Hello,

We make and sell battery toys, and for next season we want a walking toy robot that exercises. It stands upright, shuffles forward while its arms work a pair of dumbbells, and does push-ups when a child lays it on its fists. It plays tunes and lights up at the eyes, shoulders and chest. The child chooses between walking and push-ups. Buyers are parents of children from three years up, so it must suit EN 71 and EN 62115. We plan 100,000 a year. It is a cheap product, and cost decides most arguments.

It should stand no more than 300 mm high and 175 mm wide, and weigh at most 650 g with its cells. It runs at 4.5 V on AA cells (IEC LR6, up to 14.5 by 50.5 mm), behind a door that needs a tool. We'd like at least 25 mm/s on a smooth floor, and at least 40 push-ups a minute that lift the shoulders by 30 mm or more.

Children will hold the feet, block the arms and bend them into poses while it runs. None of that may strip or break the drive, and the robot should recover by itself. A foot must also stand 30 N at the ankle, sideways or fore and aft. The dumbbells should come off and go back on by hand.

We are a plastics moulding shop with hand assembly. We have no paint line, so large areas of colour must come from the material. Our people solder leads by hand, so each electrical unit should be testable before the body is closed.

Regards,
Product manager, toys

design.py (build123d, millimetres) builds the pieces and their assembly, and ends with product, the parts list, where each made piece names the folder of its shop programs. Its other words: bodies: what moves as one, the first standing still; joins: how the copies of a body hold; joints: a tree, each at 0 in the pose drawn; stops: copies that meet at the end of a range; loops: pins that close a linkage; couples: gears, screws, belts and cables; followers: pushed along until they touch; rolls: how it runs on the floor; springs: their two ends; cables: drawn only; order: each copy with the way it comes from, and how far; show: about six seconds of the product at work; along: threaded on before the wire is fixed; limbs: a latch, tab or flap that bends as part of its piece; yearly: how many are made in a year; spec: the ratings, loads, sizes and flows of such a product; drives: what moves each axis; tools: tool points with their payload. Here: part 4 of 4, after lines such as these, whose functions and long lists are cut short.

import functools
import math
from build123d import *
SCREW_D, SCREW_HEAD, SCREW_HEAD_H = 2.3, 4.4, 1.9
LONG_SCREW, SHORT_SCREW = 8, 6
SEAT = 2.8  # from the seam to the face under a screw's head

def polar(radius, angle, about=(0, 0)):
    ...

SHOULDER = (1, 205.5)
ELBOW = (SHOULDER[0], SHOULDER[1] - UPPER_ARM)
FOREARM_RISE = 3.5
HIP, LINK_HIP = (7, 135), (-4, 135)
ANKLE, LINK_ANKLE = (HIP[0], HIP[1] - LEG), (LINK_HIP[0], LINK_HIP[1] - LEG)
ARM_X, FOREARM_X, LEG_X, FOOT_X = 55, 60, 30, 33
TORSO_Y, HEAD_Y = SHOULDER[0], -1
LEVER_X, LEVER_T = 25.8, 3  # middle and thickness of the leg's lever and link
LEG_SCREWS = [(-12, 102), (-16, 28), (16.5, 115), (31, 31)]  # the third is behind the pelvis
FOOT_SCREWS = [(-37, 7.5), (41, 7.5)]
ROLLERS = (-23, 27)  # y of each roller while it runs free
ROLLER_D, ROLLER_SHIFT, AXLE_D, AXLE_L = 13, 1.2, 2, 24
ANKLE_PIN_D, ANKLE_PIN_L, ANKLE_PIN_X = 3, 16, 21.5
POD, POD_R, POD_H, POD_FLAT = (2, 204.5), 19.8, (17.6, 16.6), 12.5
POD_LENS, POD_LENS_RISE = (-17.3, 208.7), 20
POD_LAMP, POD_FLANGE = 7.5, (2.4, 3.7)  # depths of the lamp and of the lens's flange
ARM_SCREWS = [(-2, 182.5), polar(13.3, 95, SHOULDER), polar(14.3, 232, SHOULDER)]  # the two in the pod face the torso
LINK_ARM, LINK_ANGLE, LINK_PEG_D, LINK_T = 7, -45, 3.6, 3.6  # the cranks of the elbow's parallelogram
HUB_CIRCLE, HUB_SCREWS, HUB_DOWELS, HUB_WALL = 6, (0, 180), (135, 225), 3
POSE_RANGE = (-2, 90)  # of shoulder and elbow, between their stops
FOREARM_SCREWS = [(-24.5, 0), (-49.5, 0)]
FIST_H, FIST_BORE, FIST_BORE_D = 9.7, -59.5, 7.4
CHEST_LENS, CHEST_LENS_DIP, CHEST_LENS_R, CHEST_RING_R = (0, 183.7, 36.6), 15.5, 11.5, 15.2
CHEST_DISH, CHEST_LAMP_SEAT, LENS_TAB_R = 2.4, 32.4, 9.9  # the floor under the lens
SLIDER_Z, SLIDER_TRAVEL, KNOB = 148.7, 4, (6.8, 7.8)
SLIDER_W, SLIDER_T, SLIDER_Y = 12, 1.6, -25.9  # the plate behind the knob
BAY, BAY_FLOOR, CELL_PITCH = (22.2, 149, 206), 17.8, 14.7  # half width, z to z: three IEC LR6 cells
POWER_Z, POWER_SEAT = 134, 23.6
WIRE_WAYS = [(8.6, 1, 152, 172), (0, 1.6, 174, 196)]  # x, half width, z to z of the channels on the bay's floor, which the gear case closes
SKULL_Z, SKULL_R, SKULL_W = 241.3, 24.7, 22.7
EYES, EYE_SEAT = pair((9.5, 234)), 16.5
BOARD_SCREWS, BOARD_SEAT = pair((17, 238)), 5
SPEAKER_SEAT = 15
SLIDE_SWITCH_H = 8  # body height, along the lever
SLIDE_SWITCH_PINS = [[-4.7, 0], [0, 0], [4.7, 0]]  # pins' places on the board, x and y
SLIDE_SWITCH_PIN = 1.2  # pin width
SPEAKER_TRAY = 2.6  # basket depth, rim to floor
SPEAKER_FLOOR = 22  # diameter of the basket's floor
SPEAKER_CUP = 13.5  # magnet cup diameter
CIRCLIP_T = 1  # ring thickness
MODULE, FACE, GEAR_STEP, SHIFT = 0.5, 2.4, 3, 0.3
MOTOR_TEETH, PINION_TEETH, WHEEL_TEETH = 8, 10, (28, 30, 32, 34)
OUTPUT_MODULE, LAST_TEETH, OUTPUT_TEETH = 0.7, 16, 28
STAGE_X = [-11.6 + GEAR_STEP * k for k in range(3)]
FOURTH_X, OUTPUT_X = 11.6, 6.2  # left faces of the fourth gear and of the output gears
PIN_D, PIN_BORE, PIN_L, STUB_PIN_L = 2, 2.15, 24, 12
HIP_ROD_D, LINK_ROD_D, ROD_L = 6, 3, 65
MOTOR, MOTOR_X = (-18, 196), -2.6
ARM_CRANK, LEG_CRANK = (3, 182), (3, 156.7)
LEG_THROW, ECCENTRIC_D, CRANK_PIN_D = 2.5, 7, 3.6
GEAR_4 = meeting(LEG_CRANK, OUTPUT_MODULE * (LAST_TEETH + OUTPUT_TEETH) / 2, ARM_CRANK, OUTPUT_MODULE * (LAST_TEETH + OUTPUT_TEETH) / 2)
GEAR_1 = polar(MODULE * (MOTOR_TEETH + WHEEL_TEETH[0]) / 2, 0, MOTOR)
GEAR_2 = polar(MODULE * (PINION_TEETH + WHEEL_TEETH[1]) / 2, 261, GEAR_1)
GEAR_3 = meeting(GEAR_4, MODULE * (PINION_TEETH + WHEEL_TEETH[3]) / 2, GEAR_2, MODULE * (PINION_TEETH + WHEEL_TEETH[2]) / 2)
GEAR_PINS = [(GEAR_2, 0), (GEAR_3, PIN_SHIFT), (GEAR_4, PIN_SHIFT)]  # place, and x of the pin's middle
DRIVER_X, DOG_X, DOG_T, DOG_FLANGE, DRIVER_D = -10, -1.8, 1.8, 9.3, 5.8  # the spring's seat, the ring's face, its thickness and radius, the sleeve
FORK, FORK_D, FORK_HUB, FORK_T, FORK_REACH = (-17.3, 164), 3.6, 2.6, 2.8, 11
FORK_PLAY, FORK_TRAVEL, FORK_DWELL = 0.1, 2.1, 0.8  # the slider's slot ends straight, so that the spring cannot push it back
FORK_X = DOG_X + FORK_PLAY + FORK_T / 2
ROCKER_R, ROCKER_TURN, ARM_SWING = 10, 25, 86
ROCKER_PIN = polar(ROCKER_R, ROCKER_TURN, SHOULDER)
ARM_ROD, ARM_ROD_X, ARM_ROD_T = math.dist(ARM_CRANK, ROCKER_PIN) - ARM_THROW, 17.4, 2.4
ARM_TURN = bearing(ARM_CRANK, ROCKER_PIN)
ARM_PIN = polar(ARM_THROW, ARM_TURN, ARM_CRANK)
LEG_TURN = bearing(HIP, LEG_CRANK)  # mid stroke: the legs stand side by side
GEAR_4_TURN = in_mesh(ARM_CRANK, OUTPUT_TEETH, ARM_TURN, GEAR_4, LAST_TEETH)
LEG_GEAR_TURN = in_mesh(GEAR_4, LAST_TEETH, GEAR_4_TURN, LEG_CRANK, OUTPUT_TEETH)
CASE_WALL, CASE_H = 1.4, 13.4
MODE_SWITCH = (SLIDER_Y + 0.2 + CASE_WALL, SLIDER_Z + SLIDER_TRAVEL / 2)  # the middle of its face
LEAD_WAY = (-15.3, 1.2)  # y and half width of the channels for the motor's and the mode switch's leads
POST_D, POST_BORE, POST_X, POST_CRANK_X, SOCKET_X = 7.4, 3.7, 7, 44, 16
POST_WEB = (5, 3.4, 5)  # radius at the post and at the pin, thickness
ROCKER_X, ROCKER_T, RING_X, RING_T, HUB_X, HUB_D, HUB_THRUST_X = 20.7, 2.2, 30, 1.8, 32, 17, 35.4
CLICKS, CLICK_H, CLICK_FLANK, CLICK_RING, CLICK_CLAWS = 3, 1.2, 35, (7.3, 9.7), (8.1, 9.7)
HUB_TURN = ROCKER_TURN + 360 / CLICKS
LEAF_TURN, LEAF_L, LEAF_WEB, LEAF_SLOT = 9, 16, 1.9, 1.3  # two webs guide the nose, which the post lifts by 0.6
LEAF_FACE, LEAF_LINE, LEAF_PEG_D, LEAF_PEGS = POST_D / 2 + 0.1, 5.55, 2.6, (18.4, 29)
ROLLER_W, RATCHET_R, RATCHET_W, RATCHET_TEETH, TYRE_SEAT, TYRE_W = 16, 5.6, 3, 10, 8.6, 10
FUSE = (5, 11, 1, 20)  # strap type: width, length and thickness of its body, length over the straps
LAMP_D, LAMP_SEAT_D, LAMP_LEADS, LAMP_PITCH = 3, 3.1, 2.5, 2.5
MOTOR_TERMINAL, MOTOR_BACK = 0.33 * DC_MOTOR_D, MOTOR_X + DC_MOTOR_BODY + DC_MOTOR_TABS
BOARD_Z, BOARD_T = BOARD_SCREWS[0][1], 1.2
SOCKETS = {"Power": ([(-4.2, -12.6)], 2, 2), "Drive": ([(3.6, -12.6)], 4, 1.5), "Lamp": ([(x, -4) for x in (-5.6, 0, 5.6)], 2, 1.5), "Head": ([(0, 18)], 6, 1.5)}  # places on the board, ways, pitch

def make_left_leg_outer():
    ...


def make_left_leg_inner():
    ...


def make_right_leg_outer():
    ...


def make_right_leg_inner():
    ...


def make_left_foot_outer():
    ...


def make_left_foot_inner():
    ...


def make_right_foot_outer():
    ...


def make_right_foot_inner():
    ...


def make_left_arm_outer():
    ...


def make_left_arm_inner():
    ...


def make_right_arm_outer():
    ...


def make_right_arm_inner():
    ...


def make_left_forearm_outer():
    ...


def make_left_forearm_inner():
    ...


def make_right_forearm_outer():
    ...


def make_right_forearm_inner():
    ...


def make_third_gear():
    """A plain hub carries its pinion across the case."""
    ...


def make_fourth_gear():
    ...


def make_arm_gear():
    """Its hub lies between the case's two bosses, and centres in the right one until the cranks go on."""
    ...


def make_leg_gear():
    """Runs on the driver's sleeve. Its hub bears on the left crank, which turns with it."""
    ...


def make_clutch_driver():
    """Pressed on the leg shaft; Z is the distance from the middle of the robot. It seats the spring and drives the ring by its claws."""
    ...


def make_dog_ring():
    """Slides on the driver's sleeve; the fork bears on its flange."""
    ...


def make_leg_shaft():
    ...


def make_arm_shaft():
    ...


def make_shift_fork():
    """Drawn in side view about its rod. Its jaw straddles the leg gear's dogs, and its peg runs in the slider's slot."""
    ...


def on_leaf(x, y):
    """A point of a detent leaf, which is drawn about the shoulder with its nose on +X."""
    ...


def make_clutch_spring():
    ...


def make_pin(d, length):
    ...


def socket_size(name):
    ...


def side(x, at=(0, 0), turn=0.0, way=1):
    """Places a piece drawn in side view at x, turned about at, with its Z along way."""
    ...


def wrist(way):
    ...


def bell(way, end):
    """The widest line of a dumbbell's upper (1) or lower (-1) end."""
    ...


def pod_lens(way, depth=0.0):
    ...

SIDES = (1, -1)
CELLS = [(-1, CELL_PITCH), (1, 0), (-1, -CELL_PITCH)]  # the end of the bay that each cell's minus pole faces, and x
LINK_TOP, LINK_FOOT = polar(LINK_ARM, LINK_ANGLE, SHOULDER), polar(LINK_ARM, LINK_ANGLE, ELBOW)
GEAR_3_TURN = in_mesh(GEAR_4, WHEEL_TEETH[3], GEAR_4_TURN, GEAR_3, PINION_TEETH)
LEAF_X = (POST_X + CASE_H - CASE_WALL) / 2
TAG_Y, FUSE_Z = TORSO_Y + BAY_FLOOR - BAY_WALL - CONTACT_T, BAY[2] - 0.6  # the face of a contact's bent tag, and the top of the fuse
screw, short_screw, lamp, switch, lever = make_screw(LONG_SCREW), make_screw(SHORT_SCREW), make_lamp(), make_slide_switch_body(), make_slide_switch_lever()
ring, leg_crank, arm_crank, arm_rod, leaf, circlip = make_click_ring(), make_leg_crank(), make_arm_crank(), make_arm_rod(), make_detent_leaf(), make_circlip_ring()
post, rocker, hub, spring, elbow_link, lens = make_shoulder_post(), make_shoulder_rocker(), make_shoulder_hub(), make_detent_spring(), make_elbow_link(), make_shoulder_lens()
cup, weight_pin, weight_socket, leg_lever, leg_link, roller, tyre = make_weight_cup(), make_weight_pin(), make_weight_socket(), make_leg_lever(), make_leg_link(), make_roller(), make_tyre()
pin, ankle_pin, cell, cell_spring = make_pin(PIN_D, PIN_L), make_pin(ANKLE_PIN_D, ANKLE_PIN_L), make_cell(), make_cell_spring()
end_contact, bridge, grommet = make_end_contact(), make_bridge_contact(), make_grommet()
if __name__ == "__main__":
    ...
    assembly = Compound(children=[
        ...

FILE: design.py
        side(STAGE_X[2], GEAR_3, GEAR_3_TURN) * make_third_gear(),  # Third gear-1
        side(FOURTH_X, GEAR_4, GEAR_4_TURN, -1) * make_fourth_gear(),  # Fourth gear-1
        side(STAGE_X[1] + FACE + 0.2 - STUB_PIN_L, GEAR_1) * make_pin(PIN_D, STUB_PIN_L),  # Stub pin-1
        *[side(x - PIN_L / 2, p) * pin for p, x in GEAR_PINS],  # Gear pin
        side(FORK_X, FORK) * make_shift_fork(),  # Shift fork-1
        side(OUTPUT_X, ARM_CRANK, ARM_TURN, -1) * make_arm_gear(),  # Arm gear-1
        side(OUTPUT_X, LEG_CRANK, LEG_GEAR_TURN, -1) * make_leg_gear(),  # Leg gear-1
        side(0, LEG_CRANK, LEG_TURN) * make_clutch_driver(),  # Clutch driver-1
        side(DRIVER_X, LEG_CRANK) * make_clutch_spring(),  # Clutch spring-1
        side(DOG_X, LEG_CRANK, LEG_TURN) * make_dog_ring(),  # Dog ring-1
        side(0, LEG_CRANK, LEG_TURN) * make_leg_shaft(),  # Leg shaft-1
        side(0, ARM_CRANK, ARM_TURN) * make_arm_shaft(),  # Arm shaft-1
        *[side(0, LEG_CRANK, LEG_TURN + 90 - 90 * way, way) * leg_crank for way in SIDES],  # Leg crank
        *[side(0, ARM_CRANK, ARM_TURN, way) * arm_crank for way in SIDES],  # Arm crank
        *[side(way * ARM_ROD_X, ROCKER_PIN, ARM_TURN - 90) * arm_rod for way in SIDES],  # Arm rod
        side(-ROD_L / 2, HIP) * make_pin(HIP_ROD_D, ROD_L),  # Hip rod-1
        side(-ROD_L / 2, LINK_HIP) * make_pin(LINK_ROD_D, ROD_L),  # Link rod-1
        *[side(way * LEAF_X, SHOULDER, LEAF_TURN) * leaf for way in SIDES],  # Detent leaf
        *[side(0, SHOULDER, LINK_ANGLE, way) * post for way in SIDES],  # Shoulder post
        *[side(way * (POST_CRANK_X + POST_WEB[2]), SHOULDER, 0, way) * grommet for way in SIDES],  # Grommet
        *[side(way * (ROCKER_X + ROCKER_T), SHOULDER, 0, way) * spring for way in SIDES],  # Detent spring
        *[side(way * ROCKER_X, SHOULDER, ROCKER_TURN, way) * rocker for way in SIDES],  # Shoulder rocker
        *[side(way * (ROCKER_X - CIRCLIP_T), SHOULDER, ROCKER_TURN - way * 90, way) * circlip for way in SIDES],  # Circlip
        *[side(way * RING_X, SHOULDER, ROCKER_TURN, way) * ring for way in SIDES],  # Click ring
        *[side(way * HUB_X, SHOULDER, HUB_TURN, way) * hub for way in SIDES],  # Shoulder hub
        *[side(way * (ARM_X - POD_H[1] + HUB_WALL), polar(HUB_CIRCLE, HUB_TURN + a, SHOULDER), 0, way) * screw for way in SIDES for a in HUB_SCREWS],  # Hub screw
        side(ARM_X) * make_left_arm_outer(),  # Left arm outer-1
        side(ARM_X) * make_left_arm_inner(),  # Left arm inner-1
        side(-ARM_X) * make_right_arm_outer(),  # Right arm outer-1
        side(-ARM_X) * make_right_arm_inner(),  # Right arm inner-1
        *[side(way * (ARM_X - SEAT), p, 0, -way) * screw for way in SIDES for p in ARM_SCREWS],  # Arm screw
        *[pod_lens(way) * lens for way in SIDES],  # Shoulder lens
        *[pod_lens(way, -POD_LAMP) * lamp for way in SIDES],  # Shoulder lamp
        *[side(way * FOREARM_X, LINK_TOP) * elbow_link for way in SIDES],  # Elbow link
        wrist(1) * make_left_forearm_outer(),  # Left forearm outer-1
        wrist(1) * make_left_forearm_inner(),  # Left forearm inner-1
        wrist(-1) * make_right_forearm_outer(),  # Right forearm outer-1
        wrist(-1) * make_right_forearm_inner(),  # Right forearm inner-1
        *[wrist(way) * Pos(*p, -way * SEAT) * Rot(90 + 90 * way, 0, 0) * screw for way in SIDES for p in FOREARM_SCREWS],  # Forearm screw
        *[bell(way, end) * cup for way in SIDES for end in SIDES],  # Weight cup
        *[bell(way, 1) * weight_pin for way in SIDES],  # Weight pin
        *[bell(way, -1) * weight_socket for way in SIDES],  # Weight socket
        *[side(way * LEVER_X, HIP) * leg_lever for way in SIDES],  # Leg lever
        *[side(way * LEVER_X, LINK_HIP) * leg_link for way in SIDES],  # Leg link
        side(LEG_X) * make_left_leg_outer(),  # Left leg outer-1
        side(LEG_X) * make_left_leg_inner(),  # Left leg inner-1
        side(-LEG_X) * make_right_leg_outer(),  # Right leg outer-1
        side(-LEG_X) * make_right_leg_inner(),  # Right leg inner-1
        *[side(way * (LEG_X - SEAT), p, 0, -way) * screw for way in SIDES for p in LEG_SCREWS],  # Leg screw
        side(FOOT_X) * make_left_foot_outer(),  # Left foot outer-1
        side(FOOT_X) * make_left_foot_inner(),  # Left foot inner-1
        side(-FOOT_X) * make_right_foot_outer(),  # Right foot outer-1
        side(-FOOT_X) * make_right_foot_inner(),  # Right foot inner-1
        *[side(way * (FOOT_X - SEAT), p, 0, -way) * screw for way in SIDES for p in FOOT_SCREWS],  # Foot screw
        *[side(way * ANKLE_PIN_X, p, 0, way) * ankle_pin for way in SIDES for p in (ANKLE, LINK_ANKLE)],  # Ankle pin
        *[side(way * FOOT_X - AXLE_L / 2, (y, ROLLER_D / 2)) * pin for way in SIDES for y in ROLLERS],  # Axle
        *[side(way * FOOT_X, (y, ROLLER_D / 2), 0, way) * roller for way in SIDES for y in ROLLERS],  # Roller
        *[side(way * (FOOT_X + ROLLER_W / 2 - RATCHET_W), (y, ROLLER_D / 2), 0, way) * tyre for way in SIDES for y in ROLLERS],  # Tyre
    ])


def copies(name, *numbers):
    return [f"{name}-{n}" for n in numbers]


def share(name, k, count):
    """The copies of the left (k = 1) or right (k = 2) limb, which has count of them."""
    return copies(name, *range(count * (k - 1) + 1, count * k + 1))


def made(name, material, finish):
    return {name: {"folder": name.lower().replace(" ", "_"), "material": material, "finish": finish}}


def put(names, way=None, travel=30):
    return {"put": [names] if isinstance(names, str) else names, **({"from": list(way), "travel": travel} if way else {})}


def hinge(name, on, moves, x, at, axis=1, **more):
    return {"name": name, "type": "hinge", "on": on, "moves": moves, "at": [x, *at], "axis": [axis, 0, 0], **more}


LIMBS = [("left", 1, 1), ("right", -1, 2)]  # name, side, number of its copies
WHITE, BLACK, GREY, NATURAL = "#f4f4f6 plastic", "#121212 plastic", "#62605e plastic", "#ece8dc plastic"
ACETAL = "acetal (POM)"
TO_LEFT, TO_RIGHT, AHEAD, BEHIND, UP = (1, 0, 0), (-1, 0, 0), (0, -1, 0), (0, 1, 0), (0, 0, 1)
HIP_SWING = math.degrees(math.asin(LEG_THROW / math.dist(HIP, LEG_CRANK)))
MOTOR_NAME, SWITCH_NAME = "small brushed DC motor 130, 4.5 V, 12500 rpm", "slide switch SPDT, 12.7 x 6.9, 4 mm travel, lever 4"
SPEAKER_NAME = "small loudspeaker 28 x 5, 8 ohm, 0.5 W"

pieces = {}
for names, material, finish in (
    (["Torso front", "Torso back", "Battery door", "Mode slider", "Helmet front", "Helmet back"], "ABS", WHITE),
    (["Leg lever", "Leg link", "Shift fork"], "PA6-GF30", WHITE),
    (["Shoulder post"], "zinc", "zinc"),
    ([f"{hand} {limb} {half}" for hand in ("Left", "Right") for limb in ("arm", "forearm", "leg") for half in ("outer", "inner")], "ABS", WHITE),
    ([f"{hand} foot {half}" for hand in ("Left", "Right") for half in ("outer", "inner")], "ABS", GREY),
    (["Left case", "Right case", "Weight cup", "Weight pin", "Weight socket"], "ABS", BLACK),
    (["Motor pinion", "Second gear", "Fourth gear", "Dog ring", "Leg crank", "Arm crank", "Arm rod", "Click ring", "Detent leaf", "Elbow link", "Roller"], ACETAL, NATURAL),
    (["First gear", "Third gear", "Arm gear", "Leg gear", "Clutch driver", "Shoulder rocker", "Shoulder hub"], "PA6", NATURAL),
    (["Visor"], "acrylic", "#10242a clear"),
    (["Chest lens"], "acrylic", "green clear"),
    (["Shoulder lens"], "acrylic", "clear #30d0d0"),
    (["Tyre"], "TPE", "black rubber"),
    (["Leg shaft", "Arm shaft"], "free-cutting steel 11SMnPb30", "zinc steel"),
    (["End contact", "Bridge contact"], "brass C260", "nickel"),
    (["Detent spring", "Clutch spring"], "stainless steel 304", "stainless steel"),
    (["Cell spring"], "spring steel", "nickel"),
    (["Sound board"], "FR4", "black plastic"),
):
    for name in names:
        pieces |= made(name, material, finish)
for name in ("End contact", "Bridge contact"):
    pieces[name]["set"] = True
pieces |= {f"{name} screw": {"bought": f"TAPPING {SCREW_D}x{LONG_SCREW}"} for name in ("Torso", "Head", "Case", "Mounting", "Arm", "Forearm", "Leg", "Foot", "Door", "Visor", "Hub")}
pieces["Board screw"] = {"bought": f"TAPPING {SCREW_D}x{SHORT_SCREW}"}
pieces |= {name: {"bought": f"ISO2338 {d}x{length}"} for name, d, length in (("Stub pin", PIN_D, STUB_PIN_L), ("Gear pin", PIN_D, PIN_L), ("Axle", AXLE_D, AXLE_L), ("Hip rod", HIP_ROD_D, ROD_L), ("Link rod", LINK_ROD_D, ROD_L), ("Ankle pin", ANKLE_PIN_D, ANKLE_PIN_L))}
pieces |= {f"{name} lamp": {"bought": f"LED 3 mm {colour}, 20 mA", "material": "epoxy", "finish": f"{tint} plastic", "grams": 0.1} for name, colour, tint in (("Eye", "cyan", "#30e0e0"), ("Shoulder", "cyan", "#30e0e0"), ("Chest", "green", "#70e040"))}
for name, (_, ways, pitch) in SOCKETS.items():
    pieces |= {f"{name} {part}": {"bought": f"keyed wire-to-board connector, {ways} ways, {pitch} mm pitch, {2 if pitch == 2 else 1} A", "material": "PA6", "finish": NATURAL, "grams": 0.3} for part in ("socket", "plug")}
pieces |= {
    "Motor": {"bought": MOTOR_NAME, "material": "steel", "finish": "zinc steel", "grams": 16.6},
    "Motor shaft": {"bought": MOTOR_NAME, "material": "steel", "finish": "steel", "grams": 0.27},
    "Switch body": {"bought": SWITCH_NAME, "material": "zinc steel", "finish": "zinc steel", "grams": 1.54},
    "Switch lever": {"bought": SWITCH_NAME, "material": "pom", "finish": "black plastic", "grams": 0.3},
    "Speaker basket": {"bought": SPEAKER_NAME, "material": "zinc steel", "finish": "zinc steel", "grams": 5.2},
    "Speaker cone": {"bought": SPEAKER_NAME, "material": "paper or polyester film", "finish": "black", "grams": 0.16, "flexible": True},
    "Speaker gasket": {"bought": SPEAKER_NAME, "material": "grey board", "finish": "grey", "grams": 0.08},
    "Speaker terminals": {"bought": SPEAKER_NAME, "material": "epoxy board with solder pads", "finish": "green", "grams": 0.03},
    "Motor capacitor": {"bought": "ceramic disc capacitor 100 nF 50 V", "material": "ceramic", "finish": "#d08a30 paint", "grams": 0.15},
    "Fuse": {"bought": "resettable strap fuse, holds 0.75 A, 15 V", "material": "nickel", "finish": "#d8b030 plastic", "grams": 0.2},
    "Circlip": {"bought": "shaft circlip DIN 471 10 x 1, groove 9.6 x 1.1", "material": "spring steel", "finish": "blackened spring steel", "grams": 0.43, "flexible": True},
    "Grommet": {"bought": "rubber sleeve grommet for a 4.8 hole, bore 3.2", "material": "rubber", "finish": "black rubber", "grams": 0.06},
    "Retaining washer": {"bought": "nylon retaining washer for 2.3 screws, 4.2 x 0.5", "material": "PA6", "finish": NATURAL, "grams": 0.01},
    "Cell": {"bought": "CELL AA", "grams": 23},
}

bodies = {
    "torso": ["Torso back-1"],
    "rotor": ["Motor shaft-1", "Motor pinion-1"],
    **{name.lower(): [f"{name}-1"] for name in ("First gear", "Second gear", "Third gear", "Fourth gear", "Leg gear", "Dog ring")},
    "fork": ["Shift fork-1"],
    "slider": ["Mode slider-1", "Switch lever-1"],
    "power lever": ["Switch lever-2"],
    "leg crank": ["Leg shaft-1", "Clutch driver-1", "Clutch spring-1", *copies("Leg crank", 1, 2)],
    "arm crank": ["Arm shaft-1", "Arm gear-1", *copies("Arm crank", 1, 2)],
}
ENGAGED = {"leg clutch": 0, **{f"{hand} {clutch}": 0 for hand, _, _ in LIMBS for clutch in ("pose", "anchor")}}  # no clutch slips
joints = [
    hinge("arm crank", "torso", "arm crank", 0, ARM_CRANK, after=ENGAGED),
    hinge("rotor", "torso", "rotor", MOTOR_X, MOTOR),
    *(hinge(name, "torso", name, x + FACE / 2, at) for name, x, at in zip(("first gear", "second gear", "third gear"), STAGE_X, (GEAR_1, GEAR_2, GEAR_3))),
    *(hinge(name, "torso", name, OUTPUT_X, at) for name, at in (("fourth gear", GEAR_4), ("leg gear", LEG_CRANK))),
    hinge("leg clutch", "leg gear", "leg crank", OUTPUT_X, LEG_CRANK, after={"arm crank": 0}, holds_by=["Dog ring-1", "Leg gear-1"]),
    {"name": "dogs", "type": "slide", "on": "leg crank", "moves": "dog ring", "at": [DOG_X, *LEG_CRANK], "axis": TO_RIGHT, "range": [0, FORK_TRAVEL - FORK_PLAY]},
    {"name": "mode", "type": "slide", "on": "torso", "moves": "slider", "at": [0, SLIDER_Y, SLIDER_Z], "axis": UP, "range": [0, SLIDER_TRAVEL], "holds_by": ["Switch lever-1", "Switch body-1"]},
    {"name": "fork", "type": "slide", "on": "torso", "moves": "fork", "at": [FORK_X, *FORK], "axis": TO_RIGHT, "range": [0, FORK_TRAVEL]},
    {"name": "power", "type": "slide", "on": "torso", "moves": "power lever", "at": [0, TORSO_Y + POWER_SEAT, POWER_Z], "axis": TO_RIGHT, "range": [0, SLIDER_TRAVEL], "holds_by": ["Switch lever-2", "Switch body-2"]},
]
stops = [{"joint": joint, "at": at, "between": [f"Switch lever-{k}", f"Switch body-{k}"]} for k, joint in ((1, "mode"), (2, "power")) for at in (0, SLIDER_TRAVEL)]
SOCKET_COPIES = [(name, k + 1) for name, (places, *_) in SOCKETS.items() for k in range(len(places))]
joins = [
    ["Motor pinion-1", "Motor shaft-1", "press"],
    ["Arm gear-1", "Arm shaft-1", "press"],
    ["Clutch driver-1", "Leg shaft-1", "press"],
    ["Motor capacitor-1", "Motor-1", "solder"],
    ["Fuse-1", "End contact-1", "solder"],
    ["Chest lens-1", "Torso front-1", "glue"],
    ["Chest lamp-1", "Torso front-1", "glue"],
    ["Speaker gasket-1", "Helmet back-1", "glue"],
    ["Switch lever-1", "Mode slider-1", "press"],
    ["Retaining washer-1", "Door screw-1", "press"],
    *([pin, "Right case-1", "press"] for pin in ("Stub pin-1", "Hip rod-1", "Link rod-1")),
    *([f"{name} plug-{k}", f"{name} socket-{k}", "press"] for name, k in SOCKET_COPIES),  # held by the connector's friction lock
    *([f"{name} socket-{k}", "Sound board-1", "solder"] for name, k in SOCKET_COPIES),
    *([f"Cell spring-{k}", plate, "solder"] for k, plate in ((1, "End contact-2"), (2, "Bridge contact-1"), (3, "Bridge contact-2"))),
    *([plate, "Torso back-1", "stake"] for plate in copies("End contact", 1, 2) + copies("Bridge contact", 1, 2)),
]
followers = [
    {"joint": "fork", "between": ["Shift fork-1", "Mode slider-1"], "pushed": True},
    {"joint": "dogs", "between": ["Dog ring-1", "Leg gear-1", "Shift fork-1"], "toward": -1},
]
springs = [{"copy": "Clutch spring-1", "from": ["leg crank", [DRIVER_X, *LEG_CRANK]], "to": ["dog ring", [DOG_X - DOG_T, *LEG_CRANK]]}]
loops, limbs, wheels, limb_groups = [], [], [], []

for hand, way, k in LIMBS:
    Hand, out, inward = hand.title(), (way, 0, 0), (-way, 0, 0)
    cups, rollers = share("Weight cup", k, 2), list(zip(("front", "rear"), ROLLERS, (2 * k - 1, 2 * k)))
    bodies |= {
        f"{hand} rocker": [f"Shoulder rocker-{k}", f"Detent spring-{k}"],
        f"{hand} click ring": [f"Click ring-{k}"],
        f"{hand} arm rod": [f"Arm rod-{k}"],
        f"{hand} post": [f"Shoulder post-{k}", f"Grommet-{k}"],
        f"{hand} upper arm": [f"{Hand} arm outer-1", f"{Hand} arm inner-1", f"Shoulder hub-{k}", f"Circlip-{k}", f"Shoulder lens-{k}", f"Shoulder lamp-{k}", *share("Hub screw", k, 2), *share("Arm screw", k, 3)],
        f"{hand} forearm": [f"{Hand} forearm outer-1", f"{Hand} forearm inner-1", *share("Forearm screw", k, 2), *cups, f"Weight pin-{k}", f"Weight socket-{k}"],
        f"{hand} elbow link": [f"Elbow link-{k}"],
        f"{hand} leg": [f"Leg lever-{k}", f"{Hand} leg outer-1", f"{Hand} leg inner-1", *share("Leg screw", k, len(LEG_SCREWS))],
        f"{hand} leg link": [f"Leg link-{k}"],
        f"{hand} foot": [f"{Hand} foot outer-1", f"{Hand} foot inner-1", *share("Foot screw", k, 2), *share("Ankle pin", k, 2)],
    }
    joints += [
        hinge(f"{hand} arm rod", "arm crank", f"{hand} arm rod", way * ARM_ROD_X, ARM_PIN),
        hinge(f"{hand} shoulder", "torso", f"{hand} rocker", way * ROCKER_X, SHOULDER, -1, range=[0, ARM_SWING]),
        # The stops lie in the torso: pose and driven swing together end at POSE_RANGE, where the clutch slips home
        hinge(f"{hand} pose", f"{hand} rocker", f"{hand} upper arm", way * HUB_THRUST_X, SHOULDER, -1, range=POSE_RANGE, after={"arm crank": 0, f"{hand} anchor": 0}, holds_by=[f"Click ring-{k}", f"Shoulder hub-{k}"]),
        {"name": f"{hand} click", "type": "slide", "on": f"{hand} rocker", "moves": f"{hand} click ring", "at": [way * RING_X, *SHOULDER], "axis": inward, "range": [0, CLICK_H]},
        hinge(f"{hand} anchor", "torso", f"{hand} post", way * SOCKET_X, SHOULDER, range=POSE_RANGE, after={"arm crank": 0, f"{hand} pose": 0}, holds_by=[f"Detent leaf-{k}", f"Shoulder post-{k}"]),
        hinge(f"{hand} elbow", f"{hand} upper arm", f"{hand} forearm", way * FOREARM_X, ELBOW, range=POSE_RANGE),
        hinge(f"{hand} elbow link", f"{hand} post", f"{hand} elbow link", way * FOREARM_X, LINK_TOP, -1, range=POSE_RANGE),
        hinge(f"{hand} hip", "torso", f"{hand} leg", way * LEVER_X, HIP, -1, range=[-HIP_SWING, HIP_SWING]),
        hinge(f"{hand} ankle", f"{hand} leg", f"{hand} foot", way * LEVER_X, ANKLE, range=[-HIP_SWING, HIP_SWING]),
        hinge(f"{hand} leg link", "torso", f"{hand} leg link", way * LEVER_X, LINK_HIP, -1, range=[-HIP_SWING, HIP_SWING]),
    ]
    loops += [
        {"between": [f"{hand} arm rod", f"{hand} rocker"], "at": [way * ARM_ROD_X, *ROCKER_PIN], "axis": TO_LEFT},
        {"between": [f"{hand} elbow link", f"{hand} forearm"], "at": [way * FOREARM_X, *LINK_FOOT], "axis": TO_LEFT},
        {"between": [f"{hand} leg", "leg crank"], "type": "slot", "at": [way * LEVER_X, *polar(way * LEG_THROW, LEG_TURN, LEG_CRANK)], "axis": TO_LEFT, "along": [0, *polar(1, LEG_TURN)]},
        {"between": [f"{hand} leg link", f"{hand} foot"], "at": [way * LEVER_X, *LINK_ANKLE], "axis": TO_LEFT},
    ]
    limbs.append({"name": f"{hand} leaf", "of": f"Detent leaf-{k}", "box": [[0, -LEAF_L, -CASE_H], [10, 3, CASE_H]], "at": [way * LEAF_X, *on_leaf(LEAF_LINE, -LEAF_L)], "axis": TO_RIGHT, "range": [0, 2.4]})
    followers += [{"joint": f"{hand} click", "between": [f"Click ring-{k}", f"Shoulder hub-{k}"], "toward": -1}, {"joint": f"{hand} leaf", "between": [f"{hand} leaf", f"Shoulder post-{k}"], "toward": -1}]
    springs.append({"copy": f"Detent spring-{k}", "from": [f"{hand} rocker", [way * (ROCKER_X + ROCKER_T), *SHOULDER]], "to": [f"{hand} click ring", [way * RING_X, *SHOULDER]]})
    stops += [{"joint": f"{hand} pose", "at": at, "between": [f"Shoulder hub-{k}", "Torso back-1"]} for at in POSE_RANGE]
    stops += [{"joint": f"{hand} anchor", "at": at, "between": [f"{Hand} forearm inner-1", f"{Hand} arm inner-1"]} for at in POSE_RANGE]
    for end, y, n in rollers:
        name = f"{hand} {end}"
        bodies |= {f"{name} axle": [f"Axle-{n}"], f"{name} roller": [f"Roller-{n}", f"Tyre-{n}"]}
        joints += [
            {"name": f"{name} catch", "type": "slide", "on": f"{hand} foot", "moves": f"{name} axle", "at": [way * FOOT_X, y, ROLLER_D / 2], "axis": AHEAD, "range": [0, ROLLER_SHIFT], "holds_by": "load"},
            hinge(f"{name} roller", f"{name} axle", f"{name} roller", way * FOOT_X, (y, ROLLER_D / 2)),
        ]
        stops += [{"joint": f"{name} catch", "at": at, "between": [f"Axle-{n}", f"{Hand} foot inner-1"]} for at in (0, ROLLER_SHIFT)]
        joins.append([f"Tyre-{n}", f"Roller-{n}", "press"])
        wheels.append([f"{name} roller", f"Tyre-{n}"])
        limb_groups.append({"group": f"{name} roller", "steps": [put(f"Roller-{n}"), put(f"Tyre-{n}", inward, 16)]})
    joins += [
        [f"Leg crank-{k}", "Leg shaft-1", "press"],
        [f"Arm crank-{k}", "Arm shaft-1", "press"],
        [f"Detent leaf-{k}", f"{Hand} case-1", "press"],
        [f"Circlip-{k}", f"Shoulder hub-{k}", "snap"],
        [f"Grommet-{k}", f"Shoulder post-{k}", "press"],
        [f"Shoulder lamp-{k}", f"Shoulder lens-{k}", "glue"],
        [f"Eye lamp-{k}", "Visor-1", "glue"],
        [cups[0], f"Weight pin-{k}", "weld"],
        [cups[1], f"Weight socket-{k}", "weld"],
        [f"Weight pin-{k}", f"Weight socket-{k}", "snap"],
    ]
    limb_groups += [
        {"group": f"{hand} foot", "steps": [
            put(f"{Hand} foot inner-1"),
            put(share("Ankle pin", k, 2) + share("Axle", k, 2), out, 40),
            put([f"Leg lever-{k}", f"Leg link-{k}"], out, 30),
            *(put(f"@{hand} {end} roller", out, 30) for end, _, _ in rollers),
            put(f"{Hand} foot outer-1", out, 30),
            put(share("Foot screw", k, 2), inward, 35)]},
        {"group": f"{hand} leg", "steps": [put(f"@{hand} foot"), put(f"{Hand} leg inner-1", inward, 35), put(f"{Hand} leg outer-1", out, 40), put(share("Leg screw", k, len(LEG_SCREWS)), inward, 35)]},
        {"group": f"{hand} forearm", "steps": [put(f"{Hand} forearm inner-1"), put(f"Elbow link-{k}", out, 10), put(f"{Hand} forearm outer-1", out, 15), put(share("Forearm screw", k, 2), inward, 25)]},
        {"group": f"{hand} lens", "steps": [put(f"Shoulder lens-{k}"), put(f"Shoulder lamp-{k}", (0, *polar(1, -POD_LENS_RISE)), 8)]},
        {"group": f"{hand} clutch", "steps": [put(f"Shoulder hub-{k}"), *(put(f"{name}-{k}", inward, 20) for name in ("Click ring", "Detent spring", "Shoulder rocker", "Circlip"))]},
        {"group": f"{hand} arm", "steps": [
            put(f"{Hand} arm inner-1"),
            put(f"@{hand} clutch", inward, 10),
            put(share("Hub screw", k, 2), out, 30),
            put(f"Shoulder post-{k}", out, 60),
            put(f"Grommet-{k}", out, 20),
            put(f"@{hand} forearm", out, 25),
            put(f"@{hand} lens", out, 20),
            put(f"{Hand} arm outer-1", out, 25),
            put(share("Arm screw", k, 3), inward, 30)]},
        {"group": f"{hand} upper weight", "steps": [put(f"Weight pin-{k}"), put(cups[0], (0, *polar(1, 90 - FOREARM_RISE)), 10)]},
        {"group": f"{hand} lower weight", "steps": [put(f"Weight socket-{k}"), put(cups[1], (0, *polar(-1, 90 - FOREARM_RISE)), 10)]},
        {"group": f"{hand} case", "steps": [put(f"{Hand} case-1"), put(f"Detent leaf-{k}", inward, 20)]},
    ]

order = [
    *limb_groups,
    {"group": "motor", "steps": [put(["Motor-1", "Motor shaft-1"]), put("Motor pinion-1", TO_RIGHT, 8)]},
    {"group": "arm shaft", "steps": [put("Arm shaft-1"), put("Arm gear-1", TO_LEFT, 30)]},
    {"group": "leg shaft", "steps": [put("Leg shaft-1"), put("Clutch driver-1", TO_RIGHT, 35)]},
    {"group": "chassis", "steps": [
        put("@right case"),
        put(["Stub pin-1", *copies("Gear pin", 1, 2, 3)], TO_LEFT),
        *(put(name, TO_LEFT, 50) for name in ("First gear-1", "Second gear-1", "Third gear-1", "@leg shaft", "Clutch spring-1", "Dog ring-1", "Shift fork-1", "Leg gear-1", "@arm shaft", "Fourth gear-1", "@motor")),
        put(["Switch body-1", "Switch lever-1"], TO_LEFT),
        put("@left case", TO_LEFT, 45),
        put(copies("Case screw", 1, 2, 3, 4), TO_LEFT, 35),
        put("Motor capacitor-1", TO_LEFT, 10),
        put(["Leg crank-1", "Arm crank-1"], TO_LEFT),
        put(["Leg crank-2", "Arm crank-2"], TO_RIGHT),
        put(["Hip rod-1", "Link rod-1"], TO_LEFT, 70),
        *(put(f"Arm rod-{k}", (way, 0, 0), 10) for _, way, k in LIMBS),
        *(put(f"@{hand} {limb}", (way, 0, 0), 40) for limb in ("leg", "arm") for hand, way, _ in LIMBS)]},
    *({"group": f"contact {k}", "steps": [put(plate), put(f"Cell spring-{k}", (0, 0, -end), 5)]} for k, plate, (end, _) in zip((1, 2, 3), ("End contact-2", "Bridge contact-1", "Bridge contact-2"), CELLS)),
    {"group": "chest", "steps": [put("Torso front-1"), put("Chest lamp-1", BEHIND, 50), put("Chest lens-1", (0, *polar(1, 180 + CHEST_LENS_DIP)), 15)]},
    {"group": "board", "steps": [put("Sound board-1"), put([f"{name} socket-{k}" for name, k in SOCKET_COPIES], AHEAD, 10)]},
    {"group": "nape", "steps": [put("Helmet back-1"), put([f"Speaker {part}-1" for part in ("basket", "cone", "gasket", "terminals")], AHEAD), put("@board", AHEAD), put(copies("Board screw", 1, 2), AHEAD)]},
    {"group": "visor", "steps": [put("Visor-1"), put(copies("Eye lamp", 1, 2), BEHIND, 20)]},
    {"group": "face", "steps": [put("Helmet front-1"), put("@visor", BEHIND, 35), put(copies("Visor screw", 1, 2), BEHIND)]},
    put("Torso back-1"),
    put(["Switch body-2", "Switch lever-2"], AHEAD, 45),
    *(put(name, BEHIND) for name in ("End contact-1", "@contact 1", "@contact 2", "@contact 3")),
    put("Fuse-1", AHEAD),
    put("@chassis", AHEAD, 100),
    put(copies("Mounting screw", 1, 2), AHEAD, 60),
    put("Mode slider-1", AHEAD),
    put("@chest", AHEAD, 90),
    put(copies("Torso screw", *range(1, 7)), BEHIND, 60),
    put("@nape", BEHIND, 40),
    put([f"{name} plug-{k}" for name, k in SOCKET_COPIES], AHEAD, 50),
    put("@face", AHEAD, 50),
    put(copies("Head screw", 1, 2, 3, 4), BEHIND, 45),
    *(put(name, BEHIND) for name in copies("Cell", 1, 2, 3)),
    put("Retaining washer-1", BEHIND, 15),
    {"put": ["Battery door-1"], "path": [[0, 0, -2.2], [0, 20, 0]]},
    put("Door screw-1", BEHIND, 15),
    *(put(f"@{hand} {end} weight", (0, *polar(way, 90 - FOREARM_RISE)), 40) for hand, _, _ in LIMBS for end, way in (("upper", 1), ("lower", -1))),
]


def lead(d, colour, corners):
    """A wire along corners (x, y, z) or (x, y, z, body), bent at each to a little over three diameters."""
    spots, on = [Vector(*c[:3]) for c in corners], [c[3] if len(c) > 3 else "torso" for c in corners]
    ways = [(b - a).normalized() for a, b in zip(spots, spots[1:])]
    through = [(on[0], spots[0], ways[0])]
    for body, spot, a, b in zip(on[1:], spots[1:], ways, ways[1:]):
        back = 3.1 * d * math.tan(math.radians(a.get_angle(b)) / 2)
        through += [(body, spot - a * back, a), (body, spot + b * back, b)] if back > 0.05 else [(body, spot, a)]
    return {"d": d, "finish": f"{colour} plastic", "through": [[body, list(p), list(way)] for body, p, way in [*through, (on[-1], spots[-1], ways[-1])]]}


def plug_way(name, k, number=0):
    """Where the wire enters way k of a plug."""
    places, ways, pitch = SOCKETS[name]
    x, z = places[number]
    return x + pitch * (k - (ways - 1) / 2), HEAD_Y + BOARD_SEAT - BOARD_T - socket_size(name)[3], BOARD_Z + z


def from_neck(x, y, name, k, number=0):
    """Up the neck, under the board and into a plug; the lamps' wires pass outside the others."""
    end, (z, ahead) = plug_way(name, k, number), (218.4, -9) if name == "Lamp" else (219.7, -8.1)
    return [(x, y, z), (end[0], ahead, z), (end[0], ahead, end[2]), end]


def up_the_back(k):
    """The supply rises in the middle channel of the battery bay's floor."""
    x = 1.1 * k - 0.55
    return [(x, BEHIND_CASE, WIRE_WAYS[1][2] - 3), (x, BEHIND_CASE, 199.5), (x, 4.8, 209.3), *from_neck(x, 4.8, "Power", k)]


def over_the_top(lane, y, z, *plug):
    """Six lanes cross the gear case's top to the neck."""
    x = -1.4 - 0.85 * lane
    return [(x, y, z), (x, -10.5, OVER_CASE), (x, -3, OVER_CASE), *from_neck(x, -3, *plug)]


# One rail: 4.5 V from three AA cells, 0.5 A at work and 1.15 A with the motor stalled. A 0.75 A resettable fuse sits on the bay's
# plus tag, ahead of every wire. The power switch (3 A) follows and is the only stop; on the board Q4 blocks reversed cells.
#   Power plug (2 A, 28 AWG), on the torso's back: plus and minus.
#   Drive plug (1 A), on the gear case: the motor (28 AWG), which Q1 switches, with D1 across it; it takes 0.25 A on average and
#     0.9 A stalled, which trips its own resettable fuse (holds 0.35 A, trips at 0.75 A). The mode switch (32 AWG), an input of U1.
#   Lamp plugs (1 A, 32 AWG), one on each arm and one on the chest: a lamp each (10 mA, by Q2).
#   Head plug (1 A, 32 AWG): both eye lamps (10 mA each, by Q2); the loudspeaker (0.2 A, by Q3).
# Each unit is wired with a ready-made pigtail and tested before it is built in. The torso closes round the leads at the neck.
HEAVY, LIGHT = 0.9, 0.7
BEHIND_CASE, OVER_CASE = TAG_Y - 0.6, 209.8
PINS_Y = TORSO_Y + POWER_SEAT - SLIDE_SWITCH_H - 2
PLUS_X = -WIRE_WAYS[0][0]
cables = [
    lead(HEAVY, "red", [(-CELL_PITCH, BEHIND_CASE, FUSE_Z - FUSE[3] + 2), (-CELL_PITCH, BEHIND_CASE, 182), (PLUS_X, BEHIND_CASE, 175), (PLUS_X, BEHIND_CASE, 146), (PLUS_X, PINS_Y, 139), (PLUS_X, PINS_Y, POWER_Z), (SLIDE_SWITCH_PINS[0][0] - SLIDE_SWITCH_PIN / 2, PINS_Y, POWER_Z)]),
    lead(HEAVY, "red", [(0, PINS_Y, POWER_Z - 0.2), (0, PINS_Y, 130.4), (-PLUS_X, PINS_Y, 130.4), (-PLUS_X, PINS_Y, 139), (-PLUS_X, BEHIND_CASE, 146), (-PLUS_X, BEHIND_CASE, 152), *up_the_back(0)]),
    lead(HEAVY, "black", [(CELL_PITCH, TAG_Y - HEAVY / 2, BAY[1] + 1.5), (CELL_PITCH, BEHIND_CASE, 156), *up_the_back(1)]),
]
for k, way in enumerate((-1, 1)):
    x, y = MOTOR_BACK + 0.9 - k, LEAD_WAY[0] - 0.7 + 0.9 * (1 - k)
    cables.append(lead(HEAVY, ("red", "blue")[k], [(MOTOR_BACK - 0.3, MOTOR[0], MOTOR[1] + way * MOTOR_TERMINAL + 0.2), (x + 0.2 * (1 - k), MOTOR[0] + 1, MOTOR[1] + way * MOTOR_TERMINAL + 2), (x, y, 208.3), *over_the_top(k, y, 208.3, "Drive", 3 - k)]))
    x, y = way * LAMP_PITCH / 2, TORSO_Y - CHEST_LAMP_SEAT + 0.7 + LAMP_LEADS
    cables.append(lead(LIGHT, ("green", "white")[k], [(x, y, CHEST_LENS[1] + 0.25), (x, y, 190), (k - 3.5, y, 204), (k - 3.5, -24, 208.2), *over_the_top(3 - k, -16, 208.2, "Lamp", k, 1)]))
    x, y, z, wall = way * 0.55, MODE_SWITCH[0] + SLIDE_SWITCH_H + 2.6, 140.6 - k, (-CASE_H - 0.7, LEAD_WAY[0] + way * 0.5)
    cables.append(lead(LIGHT, "yellow", [(x, y, MODE_SWITCH[1] + SLIDE_SWITCH_PINS[k][0]), (x, y, z), (-10, y, z), (*wall, 145), (*wall, 208.9), *over_the_top(4 + k, wall[1], 208.9, "Drive", 1 - k)]))
    x, end = way * 0.1 * SPEAKER_CUP, plug_way("Head", 2 + k)
    y, z = HEAD_Y + SPEAKER_SEAT - SPEAKER_TRAY - 1.3, SKULL_Z + (SPEAKER_FLOOR + SPEAKER_CUP) / 4
    cables.append(lead(LIGHT, "white", [(x, y, z), (x, 7, z), (x, 7, 261.5), (end[0], -6.6, 261.5), (end[0], -6.6, end[2]), end]))
    for hand, out, _ in LIMBS:
        end, x = plug_way("Head", 2.5 + out * (1.5 + k)), out * (EYES[0][0] + way * LAMP_PITCH / 2)
        cables.append(lead(LIGHT, ("blue", "white")[k], [(x, HEAD_Y - EYE_SEAT + 1 + LAMP_LEADS, EYES[0][1]), (x, -6.6, EYES[0][1]), (x, -6.6, 246), (end[0], -6.6, 252), (end[0], -6.6, end[2]), end]))
        arm, x, z, rise = f"{hand} upper arm", out * (ARM_X + way * LAMP_PITCH / 2), SHOULDER[1] + way * 0.45, out * (2.4 + way * 0.55)
        ends = polar(POD_LAMP + 1 + LAMP_LEADS, -POD_LENS_RISE, POD_LENS)
        cables.append(lead(LIGHT, ("blue", "white")[k], [(x, *ends, arm), (x, SHOULDER[0], z, arm), (out * POST_CRANK_X, SHOULDER[0], z), (rise, SHOULDER[0], z), *from_neck(rise, SHOULDER[0], "Lamp", k, 1 + out)]))

RATED = 83  # N mm at the cranks
product = {
    "name": "With dumbbells",
    "yearly": 100000,
    "pieces": pieces,
    "bodies": bodies,
    "joins": joins,
    "joints": joints,
    "stops": stops,
    "loops": loops,
    "couples": [
        {"follows": "fourth gear", "drive": "arm crank", "ratio": -OUTPUT_TEETH / LAST_TEETH, "between": ["Fourth gear-1", "Arm gear-1"]},
        {"follows": "leg gear", "drive": "fourth gear", "ratio": -LAST_TEETH / OUTPUT_TEETH, "between": ["Leg gear-1", "Fourth gear-1"]},
        {"follows": "third gear", "drive": "fourth gear", "ratio": -WHEEL_TEETH[3] / PINION_TEETH, "between": ["Third gear-1", "Fourth gear-1"]},
        {"follows": "second gear", "drive": "third gear", "ratio": -WHEEL_TEETH[2] / PINION_TEETH, "between": ["Second gear-1", "Third gear-1"]},
        {"follows": "first gear", "drive": "second gear", "ratio": -WHEEL_TEETH[1] / PINION_TEETH, "between": ["First gear-1", "Second gear-1"]},
        {"follows": "rotor", "drive": "first gear", "ratio": -WHEEL_TEETH[0] / MOTOR_TEETH, "between": ["Motor pinion-1", "First gear-1"]},
    ],
    "followers": followers,
    "limbs": limbs,
    "springs": springs,
    "rolls": {"along": AHEAD, "wheels": wheels},
    # The one motor gives 0.7 mN m at best efficiency and, behind cells and fuses, 2.4 stalled; five stages pass 59% of 200 times
    # that to the cranks. They make 49 turns a minute in push-ups and 56 in walking.
    "drives": [{"joint": "arm crank", "by": ["Motor-1", "Motor shaft-1"], "rated": RATED / 1000, "peak": 3 * RATED / 1000, "speed": 290}],
    "tools": [{"on": f"{hand.title()} forearm outer-1", "at": [way * FOREARM_X, *polar(FIST_BORE, -FOREARM_RISE, ELBOW)], "payload_kg": 0.015} for hand, way, _ in LIMBS],
    "cables": cables,
    "order": order,
    "show": [
        {"move": {"power": SLIDER_TRAVEL}, "light": True, "seconds": 0.4},
        {"move": {**ENGAGED, "arm crank": -720, "roll": 70}, "seconds": 2.9, "steady": True},
        {"move": {"mode": SLIDER_TRAVEL}, "seconds": 1},
        {"move": {**ENGAGED, "arm crank": -1440, "leg clutch": 720}, "seconds": 2.9, "steady": True},
    ],
    "spec": {
        "grams": 505,
        "size": [157, None, 267],
        "volts": 4.5,
        "work": [
            {"drive": "arm crank", "by": "motor", "out": "left shoulder", "travel": ARM_SWING, "newtons": 125, "rated": RATED},
            {"drive": "arm crank", "by": "motor", "out": "left hip", "travel": 13, "newtons": 50, "rated": RATED},
        ],
    },
}
